Subject: Six-rotor crop-spraying drone

Hello,

We make spraying equipment for small and medium farms and sell it through dealers. Growers with wet fields, slopes and orchards ask us for a battery-powered six-rotor spraying drone. We expect to sell 500 a year. It sits in the middle of the market: cost matters, but a machine that is down in the spraying season costs us more.

It must carry 30 litres (30 kg) and spray it all on one battery, at 5 litres a minute or more, over a strip about 6 m wide. With a full tank it should hover on no more than 9.6 kW and have at least twice its weight in thrust for gusts. It has to hold its line to a few centimetres, follow the crop's height and sense obstacles ahead.

Our dealers' chargers serve 51.8 V packs. A pack may weigh 12 kg at most. One person must be able to change it in the field without tools. The tank must also come out without tools, and our mixing trailers fill it from above through a 50 mm hose.

The drone travels in a pick-up, so packed it must fit in 1.4 x 1.0 m and 0.9 m of height. With its battery and an empty tank it may weigh 45 kg, which two people can load. It lands on stubble, sometimes with a full tank.

It works in dust, sun, pesticide and fertiliser, and is hosed down every evening, so motors and electronics should withstand IPX6 jets. A dealer should be able to change a damaged arm with hand tools.

We have machining, sheet-metal, welding, composites and wiring shops, a printing room and final assembly. Regular suppliers do castings, forgings, extrusions, pressings, springs, rubber, plastics mouldings and circuit boards.

Please send us a proposal.

Regards,
Product manager

---

## Seventy kilograms in the air

I allow 36.3 kg for the machine with its battery, an estimate. With 30 kg of liquid that is 66.3 kg. I size for 70 kg, so that 3.7 kg of growth does no harm.

- Hover: 70 x 9.81 / 6 = 114 N per rotor.
- Peak: 265 N per rotor. 6 x 265 / 687 = 2.3 times the weight, if the battery could feed all six at once.
- Worst hinge: 265 N x 0.628 m = 166 N m.
- Middle of a side arm's clamp in the hub: 265 N x 0.736 m = 195 N m.

## The choices that shape it

| Question | Taken | Alternative | Why it loses |
|---|---|---|---|
| Where the tank goes | Two hubs tied by two beams, with an open bay between | One hub plate above a slung tank | Filling necks end up under the plate, and the tank leaves only downward, between the legs |
| Propeller | 914 mm | 762 mm | At the same efficiency the shafts alone need 10.3 kW |
| What carries bending at the fold | Two faces drawn together by a screw collar | Pivot and lug alone | 166 N m over a lug 12 mm high is 14 kN; over the 48 mm face it is 3.5 kN |
| Folded side arms | Front roots 82 mm longer, so front arms lie outside rear ones | Equal roots | Both arms of a side fold onto the same line |

## Rotors against the power limit

The rotors stand on a 2,028 mm circle, 1,014 mm apart, which leaves 100 mm between tips. Lifting 114 N with a 914 mm disc takes about 970 W ideally. I expect 5 N m at 2,730 rpm, or 1,430 W at the shaft.

| Per rotor | Needed | Available |
|---|---|---|
| Torque, hover | 5 N m | 5.5 N m continuous |
| Torque, peak | 5 x 265 / 114 = 11.6 N m | 11.5 N m |
| Speed, peak | about 4,150 rpm | 4,200 rpm |

The drive is direct. The shaft's head takes the bell's lift, and a circlip hands it to the lower of two 6001 bearings, for which 265 N is light beside a static rating of about 2.4 kN. Each controller lies in a tray under its own motor. Air enters through the motor base's skirt, passes under the stator carrier, which stands 3 mm off the floor, and leaves through the bell's rim.

The blades turn on bolts between holder and strap, so they fold. The holder's screws are reached through the strap, and a balanced propeller comes off whole.

## A frame around an open bay

With mass relief ignored, each beam sees (2 x 265 x 0.507 + 265 x 1.014) / 2 = 269 N m at its middle. The 20 x 46 mm extrusion, counted without its screw ribs and less one hole, has about 2,900 mm³, so the stress is about 93 MPa.

Each hub is a box: two 2.5 mm plates, 46 mm apart, with the arm clamps between. An arm's 195 N m becomes 195 / 0.0485 = 4.0 kN in each plate. Spring pins carry the shear into the beams, about 1.7 kN each; the screws only clamp.

The arms are 40 x 37 mm carbon tube. At the clamp's mouth, 265 x 706 / 1,683 mm³ = 111 MPa.

## Folding for the pick-up

Side arms fold level, end arms fold down. The pivot lies 12 mm off the arm's axis, which leaves a 24 mm hole for the power plug. Disc springs press the lug on a friction washer with 2 kN, for about 4 N m. That steadies a folded side arm. It only brakes an end arm: the bought motor and controller alone make 0.95 kg x 9.81 x 0.48 m = 4.5 N m. So that it can't drop on whoever undoes the collar, each end arm needs a catch that holds it level until a hand frees it. The catch has to fit under the collar, which slides out over the hinge, and leave the leads their hole; its shape isn't worked out.

## Tank, battery and spray

The tank's shoulder rests on the beams. Belly and sump hold about 23 litres and the shoulder about 12, less 2 for walls. Four rubber cones locate it and two spring latches hold it. The mouths are 74 mm across, for the 50 mm hose.

The 14-cell, 28 Ah pack weighs 10.1 kg. It slides down two tongues 120 mm long, which take the side loads off its floating contacts; two latches keep it in.

Each side has its own outlet, meter channel, 5 L/min pump and two hangers. The outlets sit above the sump's round edge and alone would leave about half a litre, so each has a soft elbow that ends 3 mm above the floor. It straightens to pass the tank's port. Eight 02-size tips at 3 bar pass about 8 x 0.8 = 6.4 L/min. The hangers swing 20 degrees each way, but only along the arm; a knock in the direction of flight has to be taken by their stiffness, and how hard a knock they stand must be worked out before release.

## What 500 a year pays for

| Pieces | Material | Process |
|---|---|---|
| Side and cross beams, battery guides | Aluminium 6063-T6 | Extruded, sawn, drilled |
| Hub plates | Aluminium 6061-T6 | Laser cut, pin holes drilled in a jig |
| Pump and radar brackets | Aluminium 5052-H32 | Laser cut, one bend |
| Hinge halves | Aluminium 7075-T6 | Turned, milled, hard anodised |
| Lock collars | Aluminium 6061-T6 | Turned, fluted, hard anodised |
| Motor mounts, caps, bases, bells | Aluminium A380 | Die-cast |
| Blades, hangers, leg seats, tees | PA6-GF30 | Injection moulded |
| Canopies | ASA | Injection moulded |
| Tank | HDPE | Rotation moulded |
| Tank caps | PP | Injection moulded, thread chased |
| Legs, skids, crossbars | Aluminium 6061-T6 | Tube, sawn or bent |
| Seals and bushes | EPDM | Die-cut or compression moulded |

Pieces that come six to a machine reach 3,000 a year, enough for casting dies, which ask for draft and even walls. Only 500 tanks are needed, so the tank gets the cheap mould of rotation moulding.

Frameless motors, controllers, bearings, pumps, nozzles, latches, carbon tube, radars and avionics are bought.

## Leads and hoses

AWG4 feeds run from the battery socket to a distribution board in each hub; the front pair passes through the right beam, the signal trunk through the left. AWG10 leads run inside the arms. Pumps and sensors have their own round plugs. Clear of the rotors, 8 mm hose runs under the side arms and 6 mm hose to the nozzles.

## Assembly and service

Beams and lower plates come first, then boards, arm roots, arms with motors, upper plates and avionics. Pumps, landing gear, hangers and canopies follow. Tank, propellers and battery go on last. Shims under each pivot screw set the hinge's friction.

To change an arm, the dealer lifts the canopy, unplugs the arm at the board, cuts its cable tie, undoes the collar and takes out the pivot screw. A side arm's hose is unplugged too.

## Check against the brief

- 30 litres: met, about 33 litres to the top.
- One battery per tank: met by estimate. Spraying takes 30 / 6.4 = 4.7 min; 80% of 28 Ah at 185 A lasts 7.3 min. The sump's floor is about 166 x 246 mm inside, so 3 mm of liquid, about 0.12 litre, stays below the outlets' elbows. The drain's inner end stands 8 mm above the floor and can't take it either, so the tank is lifted out and tipped empty through a filling mouth. Spraying it all is just missed and stays open: the sump needs a small well for the elbows to reach into, and what really stays has to be measured.
- 5 L/min: met, about 6.4.
- 6 m strip: to be tested. The outermost nozzles are 1.96 m apart; the downwash must do the rest.
- 9.6 kW: 185 A x 51.8 V = 9.6 kW, with no slack; to be tested.
- Twice the weight in thrust: missed. A single rotor can reach 2.3 times its share, at the motor's torque limit. All six together are held to the battery socket's 300 A, which gives about (300 / 185)^(2/3) = 1.4 times the weight. For twice the weight, pack, socket, feeds and boards must pass 185 x 2^1.5 = 523 A while a gust lasts; the pack may gain 1.9 kg for it. The model that follows doesn't have this change, the sump's well, the end arms' catches or the motor fuses yet, and it can't be released before all four are in.
- Line, crop height, obstacles: two-aerial positioning and two radars are fitted; to be tested.
- 51.8 V, pack under 12 kg, no tools: met, 10.1 kg; its two latches are pulled open by hand and stay open.
- Tank out without tools, 50 mm hose: met. Latches, hose couplings and the level probe's plug are undone by hand, and the mouths are 74 mm wide.
- Packed size: met, about 1.26 x 0.86 x 0.81 m of the 1.4 x 1.0 x 0.9 m allowed. Four webbing straps in the box, one for each side and each end, tie the folded arms to the landing gear on the road; they aren't in the model yet.
- 45 kg: met by estimate, 36.3 kg, or 40 kg with the full allowance; to be weighed.
- Landing on stubble when full: to be tested.
- IPX6: to be tested. The weak place is the open foot of each arm's notch in the canopy, where the seal only presses on a sponge strip. If that leaks, the seal's foot must be clamped to the lower plate. Jets also reach the windings and bearings through each motor's air inlets, so potted windings and sealed bearings must be specified; the parts list doesn't ask for them yet.
- Dust, sun, pesticide and fertiliser: not shown. Samples of the canopy, tank, seals, lenses and PA6-GF30 mouldings have to be weathered and soaked in the growers' mixes.
- Arm change with hand tools: to be tested. The arm's cable tie lies about 40 mm in from the edge of the deck's window.
- Middle price: not costed.

Two more weak spots are mine. The motor lines have no fuses of their own, and the canopy's warp in moulding isn't worked out. A short in an arm could start a fire, so each motor line needs a fuse at its board, slow enough for the motor's peak and quick enough to save the AWG10 leads; the boards will need room for them.

design.py (build123d, millimetres) builds the pieces and their assembly, and ends with product, the parts list, where each made piece names the folder of its shop programs. Its other words: bodies: what moves as one, the first standing still; joins: how the copies of a body hold; joints: a tree, each at 0 in the pose drawn; stops: copies that meet at the end of a range; order: each copy with the way it comes from, and how far; show: about six seconds of the product at work; carries: the load of its use; yearly: how many are made in a year; spec: the ratings, loads, sizes and flows of such a product; drives: what moves each axis; tools: tool points with their payload; balances: it walks, flies, swims or balances; harnesses: wires and cables with their ends, holds and runs, cut to length. Part 1 of 4:

FILE: design.py
"""Six-rotor crop sprayer with folding arms, a 30 litre drop-in tank and a plug-in battery. The battery end, the rear, is at -y."""

import math
from collections import namedtuple
from functools import cache

from build123d import *


UP = (Align.CENTER, Align.CENTER, Align.MIN)
DOWN = (Align.CENTER, Align.CENTER, Align.MAX)
DRAFT, CORE_DRAFT = 1, 0.55
CLEAR = {3: 3.4, 4: 4.5, 5: 5.5, 6: 6.1}  # clearance holes; M6 is a close one, as it locates the blades
PITCH = {3: 0.5, 4: 0.7, 5: 0.8, 6: 1}
RIVET_HOLE = 3.3

# Layout
WHEELBASE = 2028
ARM_Z = 615
SWEEP = 10  # of the side arms, away from the tank
SIDE_REACH, END_REACH = 669, 521  # from the canopy's face to the rotor
SHORT_ROOT, LONG_ROOT = 41, 123  # from the canopy's face to the hinge; the front side arms fold outside the rear ones
TUBE_D, TUBE_BORE = 40, 37
REAR_FOLD, FRONT_FOLD, END_FOLD = 101, 99, 105  # stowed
Arm = namedtuple("Arm", "name bearing heading reach root roll hand prop lag lamp")  # hand 1 turns anticlockwise, seen from above
ARMS = [
    Arm("rear right", 330, -SWEEP, SIDE_REACH, SHORT_ROOT, 0, 1, 72, 3, "Green"),
    Arm("front right", 30, SWEEP, SIDE_REACH, LONG_ROOT, 180, -1, 112, 2, "Red"),
    Arm("front left", 150, 180 - SWEEP, SIDE_REACH, LONG_ROOT, 0, -1, 62, 0, "Red"),
    Arm("rear left", 210, 180 + SWEEP, SIDE_REACH, SHORT_ROOT, 180, 1, 122, -4, "Green"),
    Arm("front", 90, 90, END_REACH, SHORT_ROOT, -90, 1, 8, -4, "Red"),
    Arm("rear", 270, 270, END_REACH, SHORT_ROOT, -90, -1, 1, 8, "Green"),
]

# Beams: extrusions with a rib for the screws in each flange
BEAM_X, BEAM_W, BEAM_H, BEAM_L = 162, 20, 46, 600
BEAM_WALL, BEAM_FLANGE, BEAM_RIB, BEAM_RIB_W, BEAM_BEAD = 1.6, 3, 6, 9, 3.5
FLOOR_Z, ROOF_Z = ARM_Z - BEAM_H / 2, ARM_Z + BEAM_H / 2
BEAM_IN = BEAM_X - BEAM_W / 2
PLATE_SCREWS = (246, 268, 290)
PLATE_PINS, PIN_D, PIN_L = (257, 279), 5, 8  # spring pins carry the shear between plates and beams
BEAM_SLEEVE = 6  # it keeps a cross screw from crushing the beam
CROSS_Y, CROSS_W, CROSS_H, CROSS_WALL, CROSS_PORT, CROSS_PORT_D = -74, 16, 42, 2, 13, 9
GUIDE_W, GUIDE_BACK, GUIDE_WALL, GUIDE_TONGUE, GUIDE_HEAD = 36, 6, 2, 44, 5
GUIDE_L, GUIDE_MITRE, GUIDE_PLAY, GUIDE_LEAD = 50, 60, 0.3, 3  # its length at the beam; the mitre leaves a tongue of 120
JACKET_D = 3.4  # of the signal cables
BUSH_DEPTH, BUSH_FLANGE, BUSH_LEAD, BUSH_TRUNK = 10, 2, 5.1, (-13, JACKET_D)  # rubber bushes in the beams' ends grip the leads

# Spring latches of tank and battery: the origin is between the screws, and the bolt points to -x
LATCH_X, LATCH_W, LATCH_H, LATCH_FLANGE, LATCH_SCREW = (-11, 19), 16, 19, 3, 13
LATCH_AXIS, LATCH_BOLT, LATCH_STROKE, LATCH_BEVEL, LATCH_PLAY = 11, 10, 13, (8, 9), 0.3
PACK_LATCH_X = 141

# Canopy: the right half of its plan from the nose to the back, with the height of the shoulder at each corner
CANOPY_PLAN = [(72, 493), (148, 431), (213, 427), (226, 354), (175, 260), (175, 222), (128, 240), (102, 240), (86, 255)]
CANOPY_SHOULDER = [666, 667, 663, 660, 672, 669, 686, 698, 705]
CANOPY_APEX = (88, 300, 703)
CANOPY_RIDGE = [(59, 479, 676), (77, 298, 716), (76, 268, 715)]
CANOPY_Z, CANOPY_WALL, CANOPY_BEVEL, CANOPY_BEVEL_H = 587, 2, 9, 16
ARM_NOTCH = 52
LEAD_NOTCH_W, LEAD_NOTCH_Z = 90, 632
STRIP_T, STRIP_W, STRIP_GAP = 2, 4, 1.4  # sponge strips seal the canopy on the lower plate and the beams
ARM_SEAL_X, ARM_SEAL_T, SEAL_GRIP = -2.3, 3, 0.3
BADGE_W, BADGE_L, BADGE_AT, BADGE_DEPTH = 84, 22, 28, 0.6  # the recess on the nose
TAIL_SCREW_Y, CANOPY_SCREW_Z = 238, 612
POST, POST_H = 10, 26

# Hubs
PLATE_T, PLATE_INSET, PLATE_TONGUE_Y, PLATE_TONGUE_X = 2.5, 3.5, 216, 80
DECK_Z = ROOF_Z + PLATE_T
DECK_SETBACK = 30  # of the upper plate from the side arms' faces
DECK_WINDOW = (-100, 100, 274, 328)
GROMMET_AT, GROMMET_HOLE, GROMMET_BORE, LOOM_GRIP = (70, 420), 25, 19, 7
CLAMP_W, CLAMP_L, CLAMP_GAP, CLAMP_AT, CLAMP_BOLT, CLAMP_TAP = 60, 60, 0.5, -67, (44, 50), 10
DECK_SCREW, BOLT_HEAD_HOLE = (20, CLAMP_BOLT[1]), 8
CLAMP_PIN = -20  # a spring pin through each plate, clamp half and tube wall keys the root tube
ROOT_TUBE_END = -102  # from the canopy's face

# Distribution board
VOLTS, MOTOR_AMPS, PHASE_AMPS = 51.8, 35, 47  # at the motors' continuous torque; hovering with a full tank takes 31 and 43
SUPPLY_D = 8.5  # AWG4
BOARD_X, BOARD_Y, BOARD_T, STANDOFF_H = (-104, 138), (260, 312), 2, 8
BOARD_HOLES = [(-98, 266), (-98, 306), (10, 266), (132, 266), (132, 300)]
BOARD_Z = FLOOR_Z + STANDOFF_H
STUDS = [(94, 286), (114, 286)]  # plus, minus
STUD_W, STUD_H, STUD_L, STUD_WASHER_T = 14, 4, 12, 1.2  # each lug is clamped on its stud's square collar
SHROUD_H, SHROUD_WALL, SHROUD_REACH = 12, 2, 22
LUG_Z = BOARD_Z + BOARD_T + STUD_H
MOTOR_SOCKETS, THROTTLE_SOCKETS, PUMP_SOCKETS = (40, 0, -40), (58, 20, -58), (74, -74)
BUS_OUT, BUS_IN, AUX_SOCKET = (62, 280), (-62, 280), (-28, 280)

# Arm hinge: x along the arm from the mating faces; it folds toward +y about z
PIVOT_Y, LUG_R, LUG_W, LUG_PLAY, LUG_FILLET = 12, 7, 12, 0.2, 4.2
RECESS_DEPTH, RECESS_Y = 9.2, 1
FOLD, REAR_STOP = 106, 101.7  # the relief faces meet; a rear side arm's hanger meets the buffer on the leg
LAND_D, SLEEVE_D, NECK_D, FLANGE_D, TUBE_SEAT = 47.85, 44, 42.6, 54, 40.1
LAND_LEAD, LAND_FILLET = 2.5, 0.8
END_WALL, TUBE_GAP = 14, 0.5
LEAD_HOLE, LEAD_Y = 24, -7.5  # it passes an XT90 plug
LOCK_D, LOCK_PITCH, LOCK_THREAD = 50, 1.5, (-33, -21)  # M50 x 1.5
ROOT_L, ROOT_FLANGE, RING_GROOVE_D, ROOT_RIVET = 70, (-40, -37), 47, -60
SOCKET_L, SOCKET_LAND, SOCKET_BAND, SOCKET_RIVET = 90, 18, 48, 84
SOCKET_NECK = (28, 34)  # it begins where the bonded tube has taken up its share of the moment
RIVET_ANGLES = (45, 225)
PIVOT_D, PIVOT_L, PIVOT_THREAD, PIVOT_HEAD, PIVOT_SPOT = 6, 25, 8, (10, 2), 15  # low-head shoulder screw; its shoulder lies in both cheeks
BRAKE_T, PIVOT_BUSH = 1, (9, 4)  # disc springs press the lug onto a friction washer, through a bush that slides in the upper cheek
DISC_D, DISC_BORE, DISC_T, DISC_CONE, DISC_NEST = 12.5, 6.2, 0.7, 0.075, 3  # DIN 2093 A, three nested each way: 2 kN and 4 N m
SHIM_D, SHIM_T, BUSH_PROUD = 12, 0.5, 0.4  # DIN 988 shims under the screw's head are chosen at assembly to set the discs' load; the bush stands proud of the cheek
SLOT_Z = (-LUG_W / 2 - BRAKE_T, LUG_W / 2 + LUG_PLAY)
STACK_Z, STACK_H = LUG_W / 2 + PIVOT_BUSH[1], 2 * (DISC_NEST * DISC_T + DISC_CONE)
CHEEK_TOP, PIVOT_SEAT = STACK_Z - BUSH_PROUD, STACK_Z + STACK_H + SHIM_T - PIVOT_L
COLLAR_X, COLLAR_D, COLLAR_BORE, COLLAR_LIP, COLLAR_MOUTH = (-36.5, 22), 58, 48, 44.4, 50.4
COLLAR_THREAD, COLLAR_RELIEF = (-32.5, -20), 3
FLUTES, FLUTE_D, FLUTE_DEPTH, FLUTE_FROM = 12, 12, 1.5, -14
COLLAR_TURNS, COLLAR_TRAVEL = 8, 58.6  # off its thread, it is pushed clear of the hinge, up to the rivets

# Power unit: the origin is where the rotor's axis meets the arm's; x points outward
SADDLE_X, SADDLE_W, SADDLE_WALL, TUBE_STOP = (-46, 48), 52, 2.5, (14, 17)
TRAY_X, TRAY_W, TRAY_Z, TRAY_WALL = (-86, 48), 64, (21, 41), 2
SADDLE_SCREWS = [(x, y) for x in (-36, 5) for y in (-26, 26)]  # all four lie over the tube
PEG_X, PEG_D = -8, 6  # a peg in each half of the clamp sets the rotor's axis upright
LID_SCREWS = [(x, y) for x in (-18, 18) for y in (-37, 37)]
LEAD_WINDOW, PHASE_X, PHASE_HOLE, CHIMNEY_Z = (19, 40, -12, 12), -39, (24, 10), 50
EAR_T, LUG_T, RAIL_Z = 8, 6, -26
EAR_W, RIB_GAP, RIB_HEEL, RIB_FOOT = 14, 8.4, 29, (12.5, -25)  # a rib on each side of a clamp screw's head ties the ear to the shell
LID_T, SKIRT_Z, HUMP_X, HUMP_W, HUMP_Z = 2.5, 52, (-84, -56), 48, 56
MOTOR_D = 104
BASE_FLOOR, CARRIER_LIFT = TRAY_Z[1] + LID_T, 3  # the cooling air passes under the carrier to its vents
CARRIER_Z, CARRIER_D, CARRIER_CIRCLE, CARRIER_VENT = (BASE_FLOOR + CARRIER_LIFT, 78), 59, 42, 9
STATOR_D, STATOR_BORE, STATOR_Z, SLOTS, POLES, AIR_GAP = 96, 56, (56, 76), 36, 42, 0.4
BEARING_D, BEARING_W, SHAFT_D, BEARING_Z = 28, 8, 12, (49, 70)  # 6001
BEARING_SEAT, JOURNAL_D = BEARING_D - 0.015, SHAFT_D - 0.01  # N7, g6; the preload keeps both outer rings on their shoulders
RING_Z, RING_BORE = (53, 79), 101
BELL_Z, BELL_WALL, SPIGOT_Z, BELL_VENTS = 88, 2.5, 76.5, 12
SHAFT_Z, SHAFT_HEAD_D, SHAFT_HEAD_H, WAVE_H = 45, 16, 3, 0.8
HUB_D, HUB_BORE, SHAFT_PRESS, BELL_STOCK = 23, 13, 0.025, 0.4  # the journals pass freely through the hub
HUB_Z = CARRIER_Z[1] + WAVE_H  # the wave washer under the bell preloads both bearings
CLIP_Z, CLIP_GROOVE = BEARING_Z[0] - 1, 11.5  # DIN 471 12 x 1; it hands the thrust to the lower bearing
LENS_X, LENS_D, LENS_WALL = (41, 76), 49, 2
LENS_BEAD_X, LENS_BEAD = 43.5, 0.7

# Propeller, 36 inch
PROP_D, BLADE_PIVOT, HOLDER_CIRCLE = 914, 36, 31
HOLDER_W, HOLDER_FOOT_D, JAW_Z, BLOCK_L, BLOCK_W = 34, 46, 96, 22, 11
HOLDER_SINK = 4.2  # the screws' heads lie below the blades
BLADE_ROOT_D, BLADE_ROOT_T, BLADE_WASHER_T, STRAP_T = 36, 9.8, 1, 3
BUSH_D, BUSH_L, BLADE_WEB = 12, 12, 5  # the bolt clamps the sleeve, and leaves the blade 0.2 of play
BLADE_RING = (17, 3)  # an O-ring stretched over the root's hub, squeezed by a fifth, gives the friction
BLADE_Z = JAW_Z + BLADE_WASHER_T + BLADE_ROOT_T / 2
STRAP_Z = JAW_Z + BUSH_L
BLADE_SWING, BLADE_STOW = 122, 93
# from the pivot, leading edge, trailing edge, thickness, pitch angle
BLADE_ROWS = [(9.5, 14.8, -14.8, 5.3, 0), (20, 18, -18, 5.3, 1), (38, 19, -22.5, 5.3, 8), (62, 20, -30, 5.3, 17), (90, 22, -41, 5.1, 20), (118, 24, -50, 4.7, 19), (148, 23, -47, 4.4, 17),
              (185, 21, -41, 4.2, 15), (228, 19, -35, 3.9, 13), (275, 16, -29, 3.5, 11), (322, 13, -23, 3, 10), (365, 11, -18, 2.5, 9), (400, 9, -14, 2.1, 8), (PROP_D / 2 - BLADE_PIVOT, 7, -12, 1.7, 8)]
BLADE_EDGE, CAMBER = 0.9, 0.04

# Hanger, in the power unit's frame
FORK_L, FORK_H, FORK_WALL, FORK_TAPER, FORK_SCREW = 54, 32, 3, 25, 19
SWIVEL_Z, SWIVEL = -46, 20
HEAD_W, HEAD_T, HEAD_FOOT = 22, 22, -66
HEAD_TOP = SWIVEL_Z + (RAIL_Z - FORK_WALL - SWIVEL_Z - HEAD_W / 2 * math.sin(math.radians(SWIVEL))) / math.cos(math.radians(SWIVEL))  # its corners stop the swing
STEM_D, CUFF_D, CUFF_Z, NODE_Z, NODE_D, HANGER_WALL = 22, 28, (-92, -63), -233, 32, 2.2
BRANCH_D, NOZZLE_X, BRANCH_END_Z = (24, 17), (-186, 102), -269
BOSS_D, BOSS_Z, NOZZLE_STEM = 19, (-288, -257), 11
GUSSET_R, GUSSET_T = 36, 2  # in each half
SHELL_SCREW_SEAT, TEE_SCREW_Z, TEE_PAD = 3.5, -200, 13
TEE_Y, TEE_Z, TEE_REACH, TEE_INLET = 21, -214, 20, -11

# Landing gear
LEG_D, SKID_D, BAR_D, GEAR_WALL = 25, 20, 16, 1.5
LEG_Y, SKID_X, SKID_Z, SKID_L = 192, 340, 17, 640
SPLAY = math.degrees(math.atan2(SKID_X - BEAM_X, FLOOR_Z - SKID_Z))
LEG_SPAN = math.hypot(SKID_X - BEAM_X, FLOOR_Z - SKID_Z)  # from the beam to the skid's axis
BAR_AT, BAR_CRANK, BAR_BEND = 366, 66, 64  # down the leg; from the leg to the corner; radius
TEE_WALL, SKID_TEE, BAR_TEE = 3, (52, 62), (44, 42)  # length of the run and of the branch
SKID_BOLT, BAR_RIVET = 46, 30
SEAT_L, SEAT_W, SEAT_T, SEAT_DEPTH, SEAT_WALL, SEAT_SCREW, SEAT_BOLT = 62, 36, 4, 52, 3.5, 24, 32
BOLT_PAD = 17.5
LEG_SEAT, SKID_SEAT, BAR_SEAT = LEG_D + 0.2, SKID_D + 0.2, BAR_D - 0.08
FOOT_L, FOOT_END = 46, 6
LEG_BUFFER_AT, LEG_BUFFER_L, LEG_BUFFER_T = 238, 40, 2  # down the front legs

# Tank
TANK_WALL, TANK_R, TANK_BLEND, TANK_Y = 3, 7, 4, 82
SHOULDER_X, SHOULDER_HALF, EAVES_Z, TANK_TOP, TANK_TOP_X = 172, 150, 714, 768, 96
BULGE_X, BULGE_HALF, SPINE_X, PANEL_DEPTH = 85, 167, 74, 2
BELLY_X, BELLY_Y, BELLY_Z, SUMP_X, SUMP_Z = 136, (-62, 190), 335, 84, 284
BELLY_MID, BELLY_HALF = sum(BELLY_Y) / 2, (BELLY_Y[1] - BELLY_Y[0]) / 2
WAIST_X, WAIST_HALF = BEAM_IN - 2, 87
BUFFER_D, BUFFER_H, BUFFER_CONE, BUFFER_AT = 20, 15.5, 15, 88.7  # four rubber cones on the beams locate the flanks and the waist's ends
CATCH_X, CATCH_HALF, CATCH_RAMP = BEAM_IN - 2.5, 24, 25  # a nose on each flank snaps under a latch
CATCH_Z = FLOOR_Z - LATCH_AXIS - LATCH_BOLT / 2 - LATCH_PLAY
CAP_TILT, NECK_AT, NECK_OD, MOUTH_D = 32, (147, 778), 97, 74
NECK_PITCH, THREAD_H, THREAD_FOOT, CAP_BORE, CAP_GROOVE, CAP_RELIEF = 5, 1.8, -13, 98, 3, -5
CAP_D, CAP_H, CAP_WALL, CAP_RIBS, GASKET_T, GASKET_SQUEEZE, VENT_AT, VENT_D = 113, 21, 3, 18, 2, 0.3, 30, 6
GASKET_D = CAP_BORE + 0.7  # it stays in the cap
OUTLET_X, OUTLET_Z, PROBE_AT = 24, 304, (-70, 322)
ELBOW_GAP = 3  # from the mouth of an outlet's elbow to the sump's floor
PORT_D, PORT_HOLE, PORT_SEAL_T = 16, 20, 2
DRAIN_Y, DRAIN_D, DRAIN_H = 140, 48, 16

# Battery
PACK_X, PACK_Y, PACK_Z, PACK_HEAD_X, PACK_GROOVE = 115, (-186, -96), (368, 672), 124, 4
PACK_MID = sum(PACK_Y) / 2
PACK_LEAD, PACK_FLARE, CONTACT_DEPTH = 6, 20, 19  # its foot and the mouths of its grooves lead it onto the guides
SOCKET_Y, SOCKET_X, SOCKET_SCREW, SOCKET_LEAD_Z = (200, 244), 52, (64, 222), 622
SOCKET_LEADS = (30, 18)  # plus, minus; one pair for each board

# Pumps and sensors
BRACKET_T, BRACKET_R, BRACKET_Y, BRACKET_X, BRACKET_Z, BRACKET_FLANGE = 2, 2, 260, 142, (462, 418), 34
BRACKET_SCREWS = [(x, 247) for x in (-134, -60, 60, 134)]
BRACKET_WINDOW, BRACKET_TAB = (-58, 58, 482, 566), 48
PUMP_X, PUMP_Z, PUMP_HOLES, PUMP_AXIS, PUMP_PORT = 104, 500, (62, 44), 29, (38, 45)
PUMP_HALF, PUMP_FLANGE, PUMP_HEAD_Z, PUMP_SQUARE = 26, 10, (30, 62), 40
METER_Z, METER_HOLES, METER_PORT = 446, 76, 34
SPLIT_X, SPLIT_REACH = 18, 22
RADAR_X, RADAR_W, RADAR_T, RADAR_HOLES, RADAR_Y, RADAR_Z = 104, 66, 18, 44, 268, 262
AERIAL_AT, AERIAL_CLAMP_L, AERIAL_PAD, AERIAL_EAR, AERIAL_SCREW = 35, 32, 26, 7, 27
# cased modules on the front deck: middle, size, sockets as (side, place along it, pins), aerial jacks
Module = namedtuple("Module", "at size sockets jacks", defaults=[()])
MODULES = {
    "Flight controller": Module((0, 368), (72, 54, 18), {"radio": (-1, -27, 4), "power": (-1, -11, 7), "motors": (-1, 8, 7), "bus": (-1, 27, 4),
                                                       "pump 2": (1, -27, 2), "level": (1, -9, 3), "flow": (1, 9, 4), "pump 1": (1, 27, 2)}),
    "CAN hub": Module((80, 362), (52, 40, 14), {"bus": (-1, -14, 4), "position": (-1, 12, 4), "terrain": (1, -12, 4), "forward": (1, 0, 4)}),
    "Receiver": Module((-84, 362), (52, 40, 14), {"radio": (-1, 12, 4)}, (-6, -18)),
    "Power module": Module((-132, 296), (40, 50, 16), {}),
    "Position module": Module((132, 290), (40, 50, 16), {"position": (1, -13, 4)}, (12, 0)),
}


# Sketches


def tan(degrees):
    return math.tan(math.radians(degrees))


def polar(radius, degrees):
    return radius * math.cos(math.radians(degrees)), radius * math.sin(math.radians(degrees))


def level(z):
    return Plane.XY.offset(z)


def both(half):
    """A whole outline from its right half."""
    return [*half, *((-p[0], *p[1:]) for p in reversed(half))]


def inset(points, by):
    """The corners of a polygon whose sides have moved inward; by is one number, or one for each corner."""
    corners = [Vector(p) for p in points]
    hand = math.copysign(1, sum(a.cross(b).Z for a, b in zip(corners, corners[1:] + corners[:1])))
    normals = [Vector(0, 0, hand).cross(b - a).normalized() for a, b in zip(corners, corners[1:] + corners[:1])]
    steps = by if isinstance(by, list) else [by] * len(points)
    return [tuple(p + (normals[i - 1] + normals[i]) * (steps[i] / (1 + normals[i - 1].dot(normals[i]))))[:2] for i, p in enumerate(corners)]


def outline(points, plane=Plane.XY, radius=0):
    with BuildSketch(plane) as sketch:
        Polygon(*points, align=None)
        if radius:
            fillet(sketch.vertices(), radius)
    return sketch.sketch


def pad(x0, x1, y0, y1, plane=Plane.XY, radius=0):
    return outline([(x0, y0), (x1, y0), (x1, y1), (x0, y1)], plane, radius)


def disc(d, at=(0, 0, 0), way=(0, 0, 1)):
    with BuildSketch(Plane(at, z_dir=way)) as sketch:
        Circle(d / 2)
    return sketch.sketch


def discs(d, places, plane=Plane.XY):
    with BuildSketch(plane) as sketch:
        with Locations(*places):
            Circle(d / 2)
    return sketch.sketch


def hexagon(across, z=0):
    with BuildSketch(level(z)) as sketch:
        RegularPolygon(across / 2, 6, major_radius=False)
    return sketch.sketch


def bolt_circle(d, count, start=0):
    return [polar(d / 2, start + 360 * k / count) for k in range(count)]


def around(sketch, count, start=0):
    return [Rot(0, 0, start + 360 * k / count) * sketch.face() for k in range(count)]


def grid(across, along):
    return [(sx * across / 2, sy * along / 2) for sx in (1, -1) for sy in (1, -1)]


# Frames

X, Y, Z = (1, 0, 0), (0, 1, 0), (0, 0, 1)
FLIP = Rot(180, 0, 0)
SIDES = (1, -1)
HUBS = [Rot(0, 0, 0), Rot(0, 0, 180)]  # front, rear; also right, left
PODS = [Pos(*polar(WHEELBASE / 2, arm.bearing), ARM_Z) * Rot(0, 0, arm.heading) for arm in ARMS]
FACES = [pod * Pos(-arm.reach, 0, 0) for pod, arm in zip(PODS, ARMS)]
HINGES = [face * Pos(arm.root, 0, 0) * Rot(arm.roll, 0, 0) for face, arm in zip(FACES, ARMS)]
ROTORS = [pod * Rot(0, 0, arm.prop - arm.heading) for pod, arm in zip(PODS, ARMS)]
BLADES = [rotor * Rot(0, 0, 90 - 90 * s) * Pos(BLADE_PIVOT, 0, BLADE_Z) * Rot(0, 0, s * arm.lag) for rotor, arm in zip(ROTORS, ARMS) for s in SIDES]
SEATS = [side * Pos(BEAM_X, s * LEG_Y, FLOOR_Z) for side in HUBS for s in SIDES]
LEAN = Rot(0, -SPLAY, 0)
LEGS = [seat * LEAN for seat in SEATS]  # z runs up the leg, x outward
NECKS = [Pos(s * NECK_AT[0], TANK_Y, NECK_AT[1]) * Rot(0, s * CAP_TILT, 0) for s in SIDES]
FRONT_FACES = [FACES[i] for i in (1, 2, 4)]


def spot(frame, x=0, y=0, z=0):
    return [round(v, 4) for v in (frame * Pos(x, y, z)).position]


def way(frame, x=0, y=0, z=0):
    return [round(v, 6) for v in (frame * Pos(x, y, z)).position - frame.position]


CHEEK = Vector(CANOPY_PLAN[1]) - Vector(CANOPY_PLAN[0])
CHEEK_MID = Vector(CANOPY_PLAN[0]) + CHEEK / 2
CHEEKS = [Pos(s * CHEEK_MID.X, CHEEK_MID.Y, 0) * Rot(0, 0, math.degrees(math.atan2(CHEEK.X, -s * CHEEK.Y))) for s in SIDES]  # x points out of the canopy
SCREW_LEAN = (CANOPY_SCREW_Z - CANOPY_Z - 3) * tan(DRAFT)
POSTS = [cheek * Pos(-CANOPY_WALL - POST / 2 - (FLOOR_Z + POST_H - CANOPY_Z) * tan(DRAFT), 0, FLOOR_Z) for cheek in CHEEKS]
CANOPY_SCREWS = [*(cheek * Pos(-SCREW_LEAN, 0, CANOPY_SCREW_Z) * Rot(0, 90, 0) for cheek in CHEEKS),
                 *(Pos(s * (CANOPY_PLAN[5][0] - SCREW_LEAN), TAIL_SCREW_Y, CANOPY_SCREW_Z) * Rot(0, 90 * s, 0) for s in SIDES)]
PLATE_BEAM_HOLES = [(s * BEAM_X, y) for s in SIDES for y in PLATE_SCREWS]
PLATE_BOLT_HOLES, PLATE_DECK_HOLES = ([tuple(spot(face, CLAMP_AT + x, y)[:2]) for face in FRONT_FACES for x, y in grid(*pattern)] for pattern in (CLAMP_BOLT, DECK_SCREW))
PLATE_PIN_HOLES = [*both([(BEAM_X, y) for y in PLATE_PINS]), *(tuple(spot(face, CLAMP_AT + CLAMP_PIN)[:2]) for face in FRONT_FACES)]
BEAM_PIN_HOLES = [s * y for s in SIDES for y in PLATE_PINS]
BAR_END, BAR_CORNER = spot(LEGS[0], -LEG_D / 2 - TEE_WALL, 0, -BAR_AT), spot(LEGS[0], -BAR_CRANK, 0, -BAR_AT)
BAR_Z = BAR_CORNER[2]
CROSS_HOLES, GUIDE_HOLES = ([(y, s * CROSS_PORT) for s in SIDES] for y in (CROSS_Y, PACK_MID))
BUFFER_HOLES = [(BELLY_MID + s * BUFFER_AT, -CROSS_PORT) for s in SIDES]
BEAM_CROSS_HOLES = CROSS_HOLES + GUIDE_HOLES + BUFFER_HOLES
BEAM_TOP_HOLES = [s * y for s in SIDES for y in PLATE_SCREWS]
BEAM_FOOT_HOLES = BEAM_TOP_HOLES + [s * LEG_Y + t * SEAT_SCREW for s in SIDES for t in SIDES] + [BELLY_MID + s * LATCH_SCREW for s in SIDES]


# Centre frame


def beam_void():
    w, h, rib = BEAM_W / 2 - BEAM_WALL, BEAM_H / 2 - BEAM_FLANGE, BEAM_H / 2 - BEAM_RIB
    z, bead = CANOPY_SCREW_Z - ARM_Z, BEAM_W / 2 - BEAM_BEAD
    return both([(BEAM_RIB_W / 2 - 0.5, rib), (BEAM_RIB_W / 2 + 1, h), (w, h), (w, z + 4.5), (bead, z + 2.5), (bead, z - 2.5), (w, z - 4.5), (w, -h), (BEAM_RIB_W / 2 + 1, -h), (BEAM_RIB_W / 2 - 0.5, -rib)])


def beam_section():
    with BuildSketch() as section:
        RectangleRounded(BEAM_W, BEAM_H, 1.5)
        add(outline(beam_void(), radius=0.8), mode=Mode.SUBTRACT)
    return section.sketch


def make_side_beam():
    with BuildPart() as beam:
        extrude(Plane.XZ * beam_section(), BEAM_L / 2, both=True)
        extrude(discs(4, [(0, y) for y in BEAM_TOP_HOLES]), BEAM_H, mode=Mode.SUBTRACT)
        extrude(discs(4, [(0, y) for y in BEAM_FOOT_HOLES]), -BEAM_H, mode=Mode.SUBTRACT)
        extrude(discs(PIN_D, [(0, y) for y in BEAM_PIN_HOLES]), BEAM_H, both=True, mode=Mode.SUBTRACT)
        extrude(discs(BEAM_SLEEVE + 0.1, BEAM_CROSS_HOLES, Plane.YZ), BEAM_W, both=True, mode=Mode.SUBTRACT)
        extrude(discs(3, [(s * TAIL_SCREW_Y, CANOPY_SCREW_Z - ARM_Z) for s in SIDES], Plane.YZ), BEAM_W, both=True, mode=Mode.SUBTRACT)  # in both walls: one beam serves either side
    return beam.part


def make_beam_bush():
    """It keeps the leads off the beam's edges."""
    with BuildPart() as bush:
        extrude(pad(0.5 - BEAM_W / 2, BEAM_W / 2 - 0.5, 0.5 - BEAM_H / 2, BEAM_H / 2 - 0.5, radius=1.5), BUSH_FLANGE, taper=3)
        extrude(outline(inset(beam_void(), -0.2), radius=0.8), -BUSH_DEPTH, taper=DRAFT)
        for d, places in ((SUPPLY_D, [(0, s * BUSH_LEAD) for s in SIDES]), (BUSH_TRUNK[1], [(0, BUSH_TRUNK[0])])):
            extrude(discs(d, places), BUSH_DEPTH, both=True, mode=Mode.SUBTRACT)
    return bush.part


def cross_section():
    with BuildSketch() as section:
        Rectangle(CROSS_WALL, CROSS_H)
        with Locations(*((0, s * (CROSS_H - CROSS_WALL) / 2) for s in SIDES)):
            RectangleRounded(CROSS_W, CROSS_WALL, 0.6)
        with Locations(*((0, s * CROSS_PORT) for s in SIDES)):
            Circle(CROSS_PORT_D / 2)
    return section.sketch


def make_cross_beam():
    with BuildPart() as beam:
        extrude(Plane.YZ * cross_section(), BEAM_IN, both=True)
        for s in SIDES:
            extrude(discs(4, [(0, CROSS_PORT), (0, -CROSS_PORT)], Plane.YZ.offset(s * BEAM_IN)), -s * 14, mode=Mode.SUBTRACT)
    return beam.part


GUIDE_TIP = BEAM_IN - PACK_X + PACK_GROOVE - GUIDE_PLAY
GUIDE_PORTS = [(BEAM_IN - PACK_LATCH_X, s * LATCH_SCREW) for s in SIDES]


def guide_section():
    """A box with a port for each of the latch's screws, and a T-head for the tongue."""
    neck, side, port = GUIDE_TIP - GUIDE_HEAD, GUIDE_W / 2, GUIDE_PORTS[0][0] + CROSS_PORT_D / 2
    half = [(0, side), (neck, side), (neck, GUIDE_TONGUE / 2), (GUIDE_TIP, GUIDE_TONGUE / 2)]
    void = [(GUIDE_BACK, LATCH_SCREW - CROSS_PORT_D / 2), (port, LATCH_SCREW - CROSS_PORT_D / 2), (port, side - GUIDE_WALL), (neck + 1, side - GUIDE_WALL)]
    with BuildSketch() as section:
        for points, mode in ((half, Mode.ADD), (void, Mode.SUBTRACT)):
            add(outline(points + [(x, -y) for x, y in reversed(points)], radius=1), mode=mode)
    return section.sketch


def make_battery_guide():
    """Its tongue runs in the pack's side groove, and the pack's head stands on it."""
    top, edge = BEAM_H / 2, GUIDE_TONGUE / 2
    with BuildPart() as guide:
        extrude(level(top) * guide_section(), -3 * GUIDE_L)
        split(bisect_by=Plane(Pos(0, 0, top - GUIDE_L) * Rot(0, GUIDE_MITRE, 0)))
        extrude(outline([(GUIDE_TIP, top), (GUIDE_TIP - GUIDE_LEAD, top), (GUIDE_TIP, top - GUIDE_LEAD)], Plane.XZ), edge, both=True, mode=Mode.SUBTRACT)
        for s in SIDES:
            extrude(outline([(s * edge, top), (s * (edge - GUIDE_LEAD), top), (s * edge, top - GUIDE_LEAD)], Plane.YZ), GUIDE_TIP, both=True, mode=Mode.SUBTRACT)
        extrude(discs(4, [(0, s * CROSS_PORT) for s in SIDES], Plane.YZ), GUIDE_BACK, mode=Mode.SUBTRACT)
        extrude(discs(4, GUIDE_PORTS, level(top)), -11, mode=Mode.SUBTRACT)
    return guide.part


PLATE_BACK = LEG_Y + SEAT_L / 2 + 3


def lower_plate_plan():
    """The tank's fittings pass behind its tongue."""
    rim = inset(both(CANOPY_PLAN), PLATE_INSET)[:5]
    return outline(both([*rim, (rim[-1][0], PLATE_BACK), (PLATE_TONGUE_X + 20, PLATE_BACK), (PLATE_TONGUE_X, PLATE_TONGUE_Y)]), radius=3)


def make_lower_plate(drilled=True):
    with BuildPart() as plate:
        with BuildSketch():
            add(lower_plate_plan())
            with Locations(*PLATE_BEAM_HOLES, *PLATE_BOLT_HOLES, *BRACKET_SCREWS, *both([SOCKET_SCREW]), *(tuple(spot(post)[:2]) for post in POSTS)):
                Circle(CLEAR[4] / 2, mode=Mode.SUBTRACT)
            with Locations(*BOARD_HOLES):
                Circle(CLEAR[3] / 2, mode=Mode.SUBTRACT)
            with Locations(*both([GROMMET_AT])):
                Circle(GROMMET_HOLE / 2, mode=Mode.SUBTRACT)
        extrude(amount=PLATE_T)
        if drilled:
            extrude(discs(PIN_D, PLATE_PIN_HOLES), PLATE_T, mode=Mode.SUBTRACT)
    return plate.part


def make_upper_plate(drilled=True):
    with BuildPart() as plate:
        with BuildSketch() as blank:
            Polygon(*inset(both(CANOPY_PLAN), PLATE_INSET + 1), align=None)
            for face in FRONT_FACES[:2]:
                add(Pos(0, 0, -ARM_Z) * face * pad(-DECK_SETBACK, 10, -110, 110), mode=Mode.SUBTRACT)
            fillet(blank.vertices(), 3)
            add(pad(*DECK_WINDOW, radius=12), mode=Mode.SUBTRACT)
            with Locations(*PLATE_BOLT_HOLES):
                Circle(BOLT_HEAD_HOLE / 2, mode=Mode.SUBTRACT)
            with Locations(*PLATE_BEAM_HOLES, *PLATE_DECK_HOLES):
                Circle(CLEAR[4] / 2, mode=Mode.SUBTRACT)
            with Locations(*both([GROMMET_AT])):
                Circle(GROMMET_HOLE / 2, mode=Mode.SUBTRACT)
        extrude(amount=PLATE_T)
        if drilled:
            extrude(discs(PIN_D, PLATE_PIN_HOLES), PLATE_T, mode=Mode.SUBTRACT)
    return plate.part


def root_clamp_section():
    with BuildSketch() as section:
        add(pad(-CLAMP_W / 2, CLAMP_W / 2, CLAMP_GAP, BEAM_H / 2, radius=1))
        Circle(TUBE_D / 2, mode=Mode.SUBTRACT)
        for s in SIDES:
            add(outline([(s * 4, BEAM_H / 2 + 4), (s * 21, BEAM_H / 2 + 4), (s * 21, 11)], radius=1.5), mode=Mode.SUBTRACT)
    return section.sketch


def make_root_saddle():
    """It is screwed to the lower plate, and the root tube lies in it."""
    with BuildPart() as saddle:
        extrude(Plane.YZ * root_clamp_section(), CLAMP_L / 2, both=True)
        extrude(discs(4 - PITCH[4], grid(*CLAMP_BOLT)), BEAM_H, mode=Mode.SUBTRACT)
        for z in (CLAMP_GAP, BEAM_H / 2 - CLAMP_TAP):
            extrude(discs(4, grid(*CLAMP_BOLT), level(z)), CLAMP_TAP, mode=Mode.SUBTRACT)
        extrude(disc(PIN_D, (CLAMP_PIN, 0, 0)), BEAM_H, mode=Mode.SUBTRACT)
    return saddle.part


def make_root_clamp():
    """Four bolts draw it onto the root tube, and the upper plate is screwed to it."""
    with BuildPart() as clamp:
        extrude(Plane.YZ * root_clamp_section(), CLAMP_L / 2, both=True)
        extrude(discs(CLEAR[4], grid(*CLAMP_BOLT)), BEAM_H, mode=Mode.SUBTRACT)
        extrude(discs(4, grid(*DECK_SCREW), level(BEAM_H / 2)), -CLAMP_TAP - 2, mode=Mode.SUBTRACT)
        extrude(disc(PIN_D, (CLAMP_PIN, 0, 0)), BEAM_H, mode=Mode.SUBTRACT)
    return clamp.part


def make_canopy_post():
    with BuildPart() as post:
        Box(POST, POST, POST_H, align=UP)
        extrude(disc(4), 11, mode=Mode.SUBTRACT)
        extrude(disc(3, (0, 0, CANOPY_SCREW_Z - FLOOR_Z), X), POST, both=True, mode=Mode.SUBTRACT)
    return post.part


def facet(*corners):
    a, b, c, d = (Vector(p) for p in (*corners, corners[0])[:4])
    if abs((b - a).cross(c - a).normalized().dot(d - a)) < 1e-7:
        return Face(Wire.make_polygon(corners))
    return Face.make_surface_from_curves(Edge.make_line(a, b), Edge.make_line(d, c))


@cache
def canopy_body(wall=0):
    """The faceted outside, or with a wall the room under it: skirt, bevel, a fan of facets to each apex, and the raised ridge."""
    plan, drop, count = both(CANOPY_PLAN), 1.05 * wall, len(CANOPY_PLAN)

    def ring(heights, steps):
        return [(*p, z) for p, z in zip(inset(plan, steps + steps[::-1]), heights)]

    knees = [z - CANOPY_BEVEL_H - 0.2 * wall for z in CANOPY_SHOULDER]
    rim = ring([CANOPY_Z] * count, [wall] * count)
    knee = ring(knees, [wall + (z - CANOPY_Z) * tan(DRAFT) for z in knees])
    top = ring([z - 0.8 * wall for z in CANOPY_SHOULDER], [CANOPY_BEVEL + 0.7 * wall] * count)
    apex = (CANOPY_APEX[0] - 0.6 * wall, CANOPY_APEX[1], CANOPY_APEX[2] - 0.9 * wall)
    ridge = [(x - 0.4 * wall, y + (k - 1) * 0.6 * wall, z - drop) for k, (x, y, z) in enumerate(CANOPY_RIDGE)]
    half = [(low[i], low[i + 1], high[i + 1], high[i]) for low, high in ((rim, knee), (knee, top)) for i in range(count - 1)]
    half += [(top[i], top[k], apex) for i, k in ((0, 1), (1, 2), (2, 3), (3, 4), (4, 6), (6, 7), (7, 8))]
    half += [(top[4], top[5], top[6]), (top[0], apex, ridge[1], ridge[0]), (apex, top[-1], ridge[2], ridge[1])]
    spine = [rim[0], knee[0], top[0], *ridge, top[-1], knee[-1], rim[-1]]
    faces = [facet(*((s * x, y, z) for x, y, z in corners)) for corners in half for s in SIDES]
    faces += [facet(*both([a, b])) for a, b in zip(spine, spine[1:])]
    return Solid(Shell([*faces, Face(Wire.make_polygon(both(rim)))])).fix()


def arm_notch(plane=Plane.YZ, width=ARM_NOTCH, depth=40):
    with BuildSketch(plane) as notch:
        Polygon(*both([(width / 2 + depth * tan(3), -depth), (width / 2, 0)]), align=None)
        Circle(width / 2)
    return notch.sketch


def back_notches():
    """The back wall stands on the lower plate, and clears the beams and the battery's leads."""
    foot, roof, outer, inner = FLOOR_Z + STRIP_GAP, ROOF_Z + STRIP_GAP, BEAM_X + BEAM_W / 2, BEAM_IN - STRIP_GAP
    half = [(outer + 0.7, CANOPY_Z - 1), (outer + 0.05, roof), (inner + 0.25, roof), (inner - 0.25, foot), (LEAD_NOTCH_W / 2 + 2, foot), (LEAD_NOTCH_W / 2, LEAD_NOTCH_Z)]
    return outline(both(half), Plane.XZ.offset(-CANOPY_PLAN[4][1]))


def badge_recess():
    nose, crown = (Vector(0, y, z) for _, y, z in CANOPY_RIDGE[:2])
    slope = Plane(nose, x_dir=X, z_dir=Vector(X).cross(nose - crown))
    with BuildPart() as recess:
        extrude(pad(-BADGE_W / 2, BADGE_W / 2, -BADGE_AT - BADGE_L / 2, BADGE_L / 2 - BADGE_AT, slope.offset(0.5), 4), -0.5 - BADGE_DEPTH, taper=30)
    return recess.part


def make_canopy(drilled=True):
    with BuildPart() as canopy:
        add(canopy_body())
        add(canopy_body(CANOPY_WALL), mode=Mode.SUBTRACT)
        for face in FRONT_FACES:
            extrude(face * arm_notch(), 6, both=True, mode=Mode.SUBTRACT)
        extrude(back_notches(), 50, mode=Mode.SUBTRACT)
        add(badge_recess(), mode=Mode.SUBTRACT)
        for screw in CANOPY_SCREWS if drilled else ():
            extrude(screw * disc(CLEAR[3]), 3, both=True, mode=Mode.SUBTRACT)
    return canopy.part


def make_rim_seal():
    """A strip round the lower plate's edge, which the canopy's skirt squeezes."""
    with BuildPart() as seal:
        with BuildSketch():
            Polygon(*inset(both(CANOPY_PLAN), PLATE_INSET - STRIP_T), align=None)
            add(lower_plate_plan(), mode=Mode.SUBTRACT)
            split(bisect_by=Plane.XZ.offset(-PLATE_BACK - 3), keep=Keep.BOTTOM)
        extrude(amount=PLATE_T)
    return seal.part


def make_back_seal():
    """A strip under the canopy's back wall: across the lower plate, and up and over both beams."""
    plan, back = both(CANOPY_PLAN), slice(5, -5)
    path = [(BEAM_IN, FLOOR_Z), (BEAM_IN, ROOF_Z), (BEAM_IN + BEAM_W, ROOF_Z), (BEAM_IN + BEAM_W, ROOF_Z + STRIP_T), (BEAM_IN - STRIP_T, ROOF_Z + STRIP_T), (BEAM_IN - STRIP_T, FLOOR_Z + STRIP_T)]
    with BuildPart() as seal:
        extrude(outline(plan[back] + inset(plan, STRIP_W)[back][::-1], level(FLOOR_Z)), BEAM_H + STRIP_T)
        extrude(outline(both(path), Plane.XZ), BEAM_L, both=True, mode=Mode.INTERSECT)
    return seal.part


BACK_WALL_Y, LEAD_GROMMET_T = CANOPY_PLAN[-1][1], 4


def make_lead_grommet(holes):
    """It fills the notch in the canopy's back wall, with its flange outside; without holes it is the front canopy's blank."""
    half, top = LEAD_NOTCH_W / 2 + SEAL_GRIP, LEAD_NOTCH_Z - FLOOR_Z + SEAL_GRIP
    with BuildPart() as grommet:
        extrude(pad(-half - 6, half + 6, 0, top + 4, radius=2), LEAD_GROMMET_T)
        extrude(outline(both([(half + 2, STRIP_GAP), (half, top)])), -LEAD_GROMMET_T, taper=DRAFT)
        if holes:
            extrude(discs(SUPPLY_D, both([(x, SOCKET_LEAD_Z - FLOOR_Z) for x in SOCKET_LEADS])), LEAD_GROMMET_T, both=True, mode=Mode.SUBTRACT)
    return grommet.part


def arm_seal(d, leads=()):
    """It is stretched over an arm, and fills the arm's notch in the canopy; across the notch's open foot its back presses on the rim seal."""
    with BuildPart() as seal:
        with BuildSketch():
            add(arm_notch(Plane.XY, ARM_NOTCH + 2 * SEAL_GRIP, ARM_Z - CANOPY_Z))
            Circle(d / 2 - SEAL_GRIP, mode=Mode.SUBTRACT)
            for s in leads:
                add(disc(ARM_SEAL_T, (0, s * (d / 2 + 0.4), 0)), mode=Mode.SUBTRACT)
        extrude(amount=ARM_SEAL_T)
    return seal.part


def make_sleeve_seal():
    return arm_seal(SLEEVE_D)


def make_tube_seal():
    """The aerials' leads pass above and below the tube."""
    return arm_seal(TUBE_D, SIDES)


def make_terminal_shroud():
    """It keys the studs' collars to each other, and walls each lug in, so that neither can turn."""
    room, outer, (_, y) = STUD_W / 2 + 0.1, STUD_W / 2 + 0.1 + SHROUD_WALL, STUDS[0]
    with BuildPart() as shroud:
        extrude(pad(STUDS[0][0], STUDS[1][0], y - outer + 1, y + SHROUD_REACH - 1), SHROUD_WALL, taper=DRAFT)
        for x, _ in STUDS:
            extrude(pad(x - outer, x + outer, y - outer, y + SHROUD_REACH, radius=1), SHROUD_H, taper=DRAFT)
            extrude(pad(x - room - 0.1, x + room + 0.1, y - room - 0.1, y + 2 * SHROUD_REACH, level(SHROUD_WALL)), SHROUD_H, taper=-DRAFT, mode=Mode.SUBTRACT)
            extrude(pad(x - room, x + room, y - room, y + room), SHROUD_WALL, taper=-DRAFT, mode=Mode.SUBTRACT)
    return shroud.part


def make_power_board():
    with BuildPart() as board:
        extrude(pad(*BOARD_X, *BOARD_Y), BOARD_T)
        extrude(discs(3.2, BOARD_HOLES), BOARD_T, mode=Mode.SUBTRACT)
        extrude(discs(5.3, STUDS), BOARD_T, mode=Mode.SUBTRACT)
    return board.part


# Arm hinge


def knuckle_waste(s):
    """What is cut from the end of the root (s = -1) or socket (1), seen along the pivot: it leaves the mating face, the lug and the relief."""
    edge, far = LAND_D / 2 + 6, -s * 20
    with BuildSketch() as waste:
        Polygon((0, -edge), (0, PIVOT_Y), (s * (edge - PIVOT_Y) * tan(FOLD / 2), edge), (far, edge), (far, -edge), align=None)
        with Locations((0, PIVOT_Y)):
            Circle(LUG_R, mode=Mode.SUBTRACT)
        fillet([v for v in waste.vertices() if abs(math.hypot(v.X, v.Y - PIVOT_Y) - LUG_R) < 0.01 and abs(v.Y - PIVOT_Y) > 1], LUG_FILLET)
    return waste.sketch


ROOT_OUTSIDE = [(-ROOT_L, SLEEVE_D / 2 - 0.5), (0.5 - ROOT_L, SLEEVE_D / 2), (ROOT_FLANGE[0], SLEEVE_D / 2), (ROOT_FLANGE[0], FLANGE_D / 2 - 0.5), (ROOT_FLANGE[0] + 0.5, FLANGE_D / 2),
                (ROOT_FLANGE[1], FLANGE_D / 2), (ROOT_FLANGE[1], RING_GROOVE_D / 2), (LOCK_THREAD[0], RING_GROOVE_D / 2), (LOCK_THREAD[0], LOCK_D / 2),
                (LOCK_THREAD[1] - 1, LOCK_D / 2), (LOCK_THREAD[1], LAND_D / 2), (-LAND_LEAD, LAND_D / 2), (0, LAND_D / 2 - 0.4), (LUG_R + 0.5, LAND_D / 2 - 0.4)]
SOCKET_OUTSIDE = [(SOCKET_L, SLEEVE_D / 2 - 0.5), (SOCKET_L - 0.5, SLEEVE_D / 2), (SOCKET_BAND + 2, SLEEVE_D / 2), (SOCKET_BAND, NECK_D / 2), (SOCKET_NECK[1], NECK_D / 2),
                  (SOCKET_NECK[0], SLEEVE_D / 2), (SOCKET_LAND, SLEEVE_D / 2), (SOCKET_LAND, LAND_D / 2), (-LUG_R - 0.5, LAND_D / 2)]


def tube_seat(s, length):
    return [(s * END_WALL, 0), (s * END_WALL, TUBE_SEAT / 2), (s * (length - 0.5), TUBE_SEAT / 2), (s * length, TUBE_SEAT / 2 + 0.5)]


def rivet_places(x):
    return [Rot(angle, 0, 0) * Pos(x, 0, SLEEVE_D / 2) for angle in RIVET_ANGLES]

def make_hinge_root():
    with BuildPart() as root:
        revolve(outline([*ROOT_OUTSIDE, (LUG_R + 0.5, 0), *tube_seat(-1, ROOT_L)]), Axis.X)
        extrude(knuckle_waste(-1), LAND_D, both=True, mode=Mode.SUBTRACT)
        extrude(pad(-RECESS_DEPTH, 20, LEAD_Y, LAND_D, level(SLOT_Z[0])), SLOT_Z[1] - SLOT_Z[0], mode=Mode.SUBTRACT)
        extrude(disc(LEAD_HOLE, (0, LEAD_Y, 0), X), END_WALL, both=True, mode=Mode.SUBTRACT)
        for d, z in ((5, -LAND_D), (PIVOT_D, PIVOT_SEAT), (PIVOT_BUSH[0] + 0.03, 0), (PIVOT_SPOT, CHEEK_TOP)):
            extrude(disc(d, (0, PIVOT_Y, z)), LAND_D, mode=Mode.SUBTRACT)
        for place in rivet_places(ROOT_RIVET):
            extrude(place * disc(RIVET_HOLE), -5, mode=Mode.SUBTRACT)
    return root.part


def make_hinge_socket():
    with BuildPart() as socket:
        with BuildSketch() as section:
            add(outline([*SOCKET_OUTSIDE, (-LUG_R - 0.5, 0), *tube_seat(1, SOCKET_L)]))
            fillet(section.vertices().sort_by_distance((SOCKET_LAND, SLEEVE_D / 2, 0))[0], LAND_FILLET)
        revolve(axis=Axis.X)
        extrude(knuckle_waste(1), LAND_D, both=True, mode=Mode.SUBTRACT)
        for s in SIDES:
            extrude(pad(-20, RECESS_DEPTH, RECESS_Y, LAND_D, level(s * LUG_W / 2), LUG_FILLET), s * LAND_D, mode=Mode.SUBTRACT)
        extrude(disc(LEAD_HOLE, (-1, LEAD_Y, 0), X), END_WALL + 2, mode=Mode.SUBTRACT)
        extrude(disc(CLEAR[PIVOT_D], (0, PIVOT_Y, 0)), LUG_W, both=True, mode=Mode.SUBTRACT)  # with play, so that the collar lines the halves up
        for place in rivet_places(SOCKET_RIVET):
            extrude(place * disc(RIVET_HOLE), -5, mode=Mode.SUBTRACT)
    return socket.part


COLLAR_OUTSIDE = [(COLLAR_X[0], COLLAR_D / 2 - 1), (COLLAR_X[0] + 1, COLLAR_D / 2), (COLLAR_X[1] - 10, COLLAR_D / 2), (COLLAR_X[1], COLLAR_D / 2 - 3)]
FLUTE_PLACES = bolt_circle(COLLAR_D + FLUTE_D - 2 * FLUTE_DEPTH, FLUTES)


def make_lock_collar():
    """It screws onto the root, and its lip draws the socket's face against the root's."""
    relief = COLLAR_THREAD[1] + COLLAR_RELIEF
    bore = [(COLLAR_X[1], COLLAR_LIP), (SOCKET_LAND + 0.5, COLLAR_LIP), (SOCKET_LAND, COLLAR_LIP + 1), (SOCKET_LAND, COLLAR_BORE),
            (relief + LAND_LEAD, COLLAR_BORE), (relief, COLLAR_BORE + 1), (relief, COLLAR_MOUTH), (COLLAR_THREAD[1], COLLAR_MOUTH),
            (COLLAR_THREAD[1], LOCK_D), (COLLAR_THREAD[0], LOCK_D), (COLLAR_THREAD[0], COLLAR_MOUTH), (COLLAR_X[0] + 0.8, COLLAR_MOUTH), (COLLAR_X[0], COLLAR_MOUTH + 1)]
    with BuildPart() as collar:
        revolve(outline([*COLLAR_OUTSIDE, *((x, d / 2) for x, d in bore)]), Axis.X)
        extrude(discs(FLUTE_D, FLUTE_PLACES, Plane.YZ.offset(FLUTE_FROM)), COLLAR_D, mode=Mode.SUBTRACT)
    return collar.part


def aerial_clamp_section():
    with BuildSketch() as section:
        Circle(TUBE_D / 2 + 3)
        Rectangle(2 * AERIAL_SCREW + 10, 2 * AERIAL_EAR)
        Polygon(*both([(14, 15), (10, AERIAL_PAD)]), align=None)
        Circle(TUBE_D / 2, mode=Mode.SUBTRACT)
        add(pad(-50, 50, CLAMP_GAP, 50), mode=Mode.INTERSECT)
    return section.sketch


def make_aerial_clamp():
    """One half: the upper carries the positioning aerial, the lower the radio whip."""
    with BuildPart() as clamp:
        extrude(Plane.YZ * aerial_clamp_section(), AERIAL_CLAMP_L / 2, both=True)
        extrude(discs(4, [(0, 0), (0, -AERIAL_SCREW)]), AERIAL_PAD, mode=Mode.SUBTRACT)
        extrude(disc(CLEAR[4], (0, AERIAL_SCREW, 0)), AERIAL_PAD, mode=Mode.SUBTRACT)
    return clamp.part


# Power unit


def lens_bead(r, half):
    return [(LENS_BEAD_X - half, r), (LENS_BEAD_X - half + 0.3, r + LENS_BEAD), (LENS_BEAD_X + half - 0.3, r + LENS_BEAD), (LENS_BEAD_X + half, r)]


def saddle_bore():
    """The seat of the 40 mm tube, with the ring that it stops on and the groove that the lens is shut in."""
    r, stop = TUBE_D / 2, TUBE_BORE / 2
    return outline([(SADDLE_X[0] - 1, 0), (SADDLE_X[0] - 1, r), (TUBE_STOP[0], r), (TUBE_STOP[0] + 0.3, stop), (TUBE_STOP[1] - 0.3, stop), (TUBE_STOP[1], r),
                    *lens_bead(r, 1.4), (SADDLE_X[1] + 1, r), (SADDLE_X[1] + 1, 0)])


def peg(s):
    """It stands in the tube's upper (s = 1) or lower wall."""
    r, tip = PEG_D / 2, TUBE_BORE / 2 - 0.5
    with BuildPart() as stud:
        revolve(outline([(PEG_X + x, s * z) for x, z in ((0, tip), (r - 0.5, tip), (r - 0.04, tip + 0.5), (r, TUBE_D / 2 + 0.5), (0, TUBE_D / 2 + 0.5))], Plane.XZ), Axis((PEG_X, 0, 0), Z))
    return stud.part


@cache
def mount_room():
    floor = TRAY_Z[0] + TRAY_WALL
    with BuildPart() as room:
        extrude(pad(SADDLE_X[0] + SADDLE_WALL, SADDLE_X[1] - SADDLE_WALL, SADDLE_WALL - SADDLE_W / 2, SADDLE_W / 2 - SADDLE_WALL, level(floor), 2), -11, taper=DRAFT)
        extrude(disc(TUBE_D + 2 * SADDLE_WALL, way=X), SADDLE_X[1], both=True, mode=Mode.SUBTRACT)
        extrude(discs(10, SADDLE_SCREWS), floor, taper=DRAFT, mode=Mode.SUBTRACT)
        extrude(pad(TRAY_X[0] + TRAY_WALL, TRAY_X[1] - TRAY_WALL, TRAY_WALL - TRAY_W / 2, TRAY_W / 2 - TRAY_WALL, level(TRAY_Z[1]), 6), floor - TRAY_Z[1], taper=DRAFT)
        extrude(pad(*LEAD_WINDOW, level(floor), 4), -9, taper=3)
    return room.part


def make_motor_mount(drilled=True):
    """The tray of the speed controller over the upper half of the tube clamp."""
    with BuildPart() as mount:
        extrude(pad(*TRAY_X, -TRAY_W / 2, TRAY_W / 2, level(TRAY_Z[1]), 8), TRAY_Z[0] - TRAY_Z[1], taper=DRAFT)
        extrude(pad(SADDLE_X[0], SADDLE_X[1] - 0.5, -SADDLE_W / 2, SADDLE_W / 2, level(TRAY_Z[0]), 3), CLAMP_GAP - TRAY_Z[0], taper=DRAFT)
        extrude(discs(10, SADDLE_SCREWS, level(TRAY_Z[0])), CLAMP_GAP - TRAY_Z[0], taper=DRAFT)
        extrude([pad(x - 1.2, x + 1.2, 2 - TRAY_W / 2, TRAY_W / 2 - 2, level(TRAY_Z[0])).face() for x in (-24, -16, -8, 18, 26, 34)], -14, taper=DRAFT)  # cooling ribs
        for x, y in LID_SCREWS[1::2]:
            extrude(pad(x - 5, x + 5, -y - 5, y + 5, level(TRAY_Z[1]), 4.5), -LUG_T, taper=DRAFT)
        add(mount_room(), mode=Mode.SUBTRACT)
        revolve(saddle_bore(), Axis.X, mode=Mode.SUBTRACT)
        add(peg(1))
        extrude(discs(4 if drilled else 3, SADDLE_SCREWS), 15, taper=0 if drilled else DRAFT, mode=Mode.SUBTRACT)
        extrude(discs(CLEAR[4], LID_SCREWS, level(TRAY_Z[1])), -LUG_T, taper=-DRAFT, mode=Mode.SUBTRACT)
    return mount.part


def cap_ears(x, reach):
    """Two ears across the cap, and the two ribs that run from one to the other under the shell."""
    with BuildPart() as ears:
        extrude(pad(x - EAR_W / 2, x + EAR_W / 2, -reach, reach, level(-CLAMP_GAP), 4), CLAMP_GAP + RAIL_Z, taper=DRAFT)
        extrude(outline(both([(reach + 1, 0), (reach + 1, -EAR_T), (RIB_HEEL, -EAR_T), RIB_FOOT]), Plane.YZ.offset(x)), EAR_W, both=True, mode=Mode.INTERSECT)
        extrude(pad(x - RIB_GAP / 2, x + RIB_GAP / 2, -reach, reach, level(-EAR_T)), RAIL_Z, taper=-DRAFT, mode=Mode.SUBTRACT)
    return ears.part


def make_clamp_cap(drilled=True):
    shell, joint = TUBE_D / 2 + SADDLE_WALL, level(-CLAMP_GAP)
    with BuildPart() as cap:
        revolve(outline([(SADDLE_X[0], 0), (SADDLE_X[0] + 1.5, shell), (SADDLE_X[1] - 1.5, shell), (SADDLE_X[1], 0)]), Axis.X)
        split(bisect_by=joint, keep=Keep.BOTTOM)
        for x, y in SADDLE_SCREWS[1::2]:
            add(cap_ears(x, y + 5))
        for y0, y1 in ((-14, -11), (-4.5, 4.5), (11, 14)):  # rails that the hanger's fork seats on
            extrude(pad(-36, 36, y0, y1, level(-14), 1), RAIL_Z + 14, taper=DRAFT)
        revolve(saddle_bore(), Axis.X, mode=Mode.SUBTRACT)
        add(peg(-1))
        extrude(discs(CLEAR[4], SADDLE_SCREWS, joint), -EAR_T, taper=-DRAFT, mode=Mode.SUBTRACT)
        if drilled:
            extrude(discs(4, both([(FORK_SCREW, 0)])), RAIL_Z, mode=Mode.SUBTRACT)
    return cap.part


CARRIER_SCREWS = bolt_circle(CARRIER_CIRCLE, 3)
CARRIER_VENTS = [p for k, p in enumerate(bolt_circle(CARRIER_CIRCLE, 12)) if k % 4]
HOLDER_SCREWS = bolt_circle(HOLDER_CIRCLE, 4, 45)


def hump(wall=0):
    return pad(HUMP_X[0] + wall, HUMP_X[1] - wall, wall - HUMP_W / 2, HUMP_W / 2 - wall, level(TRAY_Z[1]), 6 - wall)


def phase_slot(z, wall=0):
    with BuildSketch(level(z)) as slot:
        with Locations((PHASE_X, 0)):
            SlotOverall(PHASE_HOLE[0] + 2 * wall, PHASE_HOLE[1] + 2 * wall, rotation=90)
    return slot.sketch
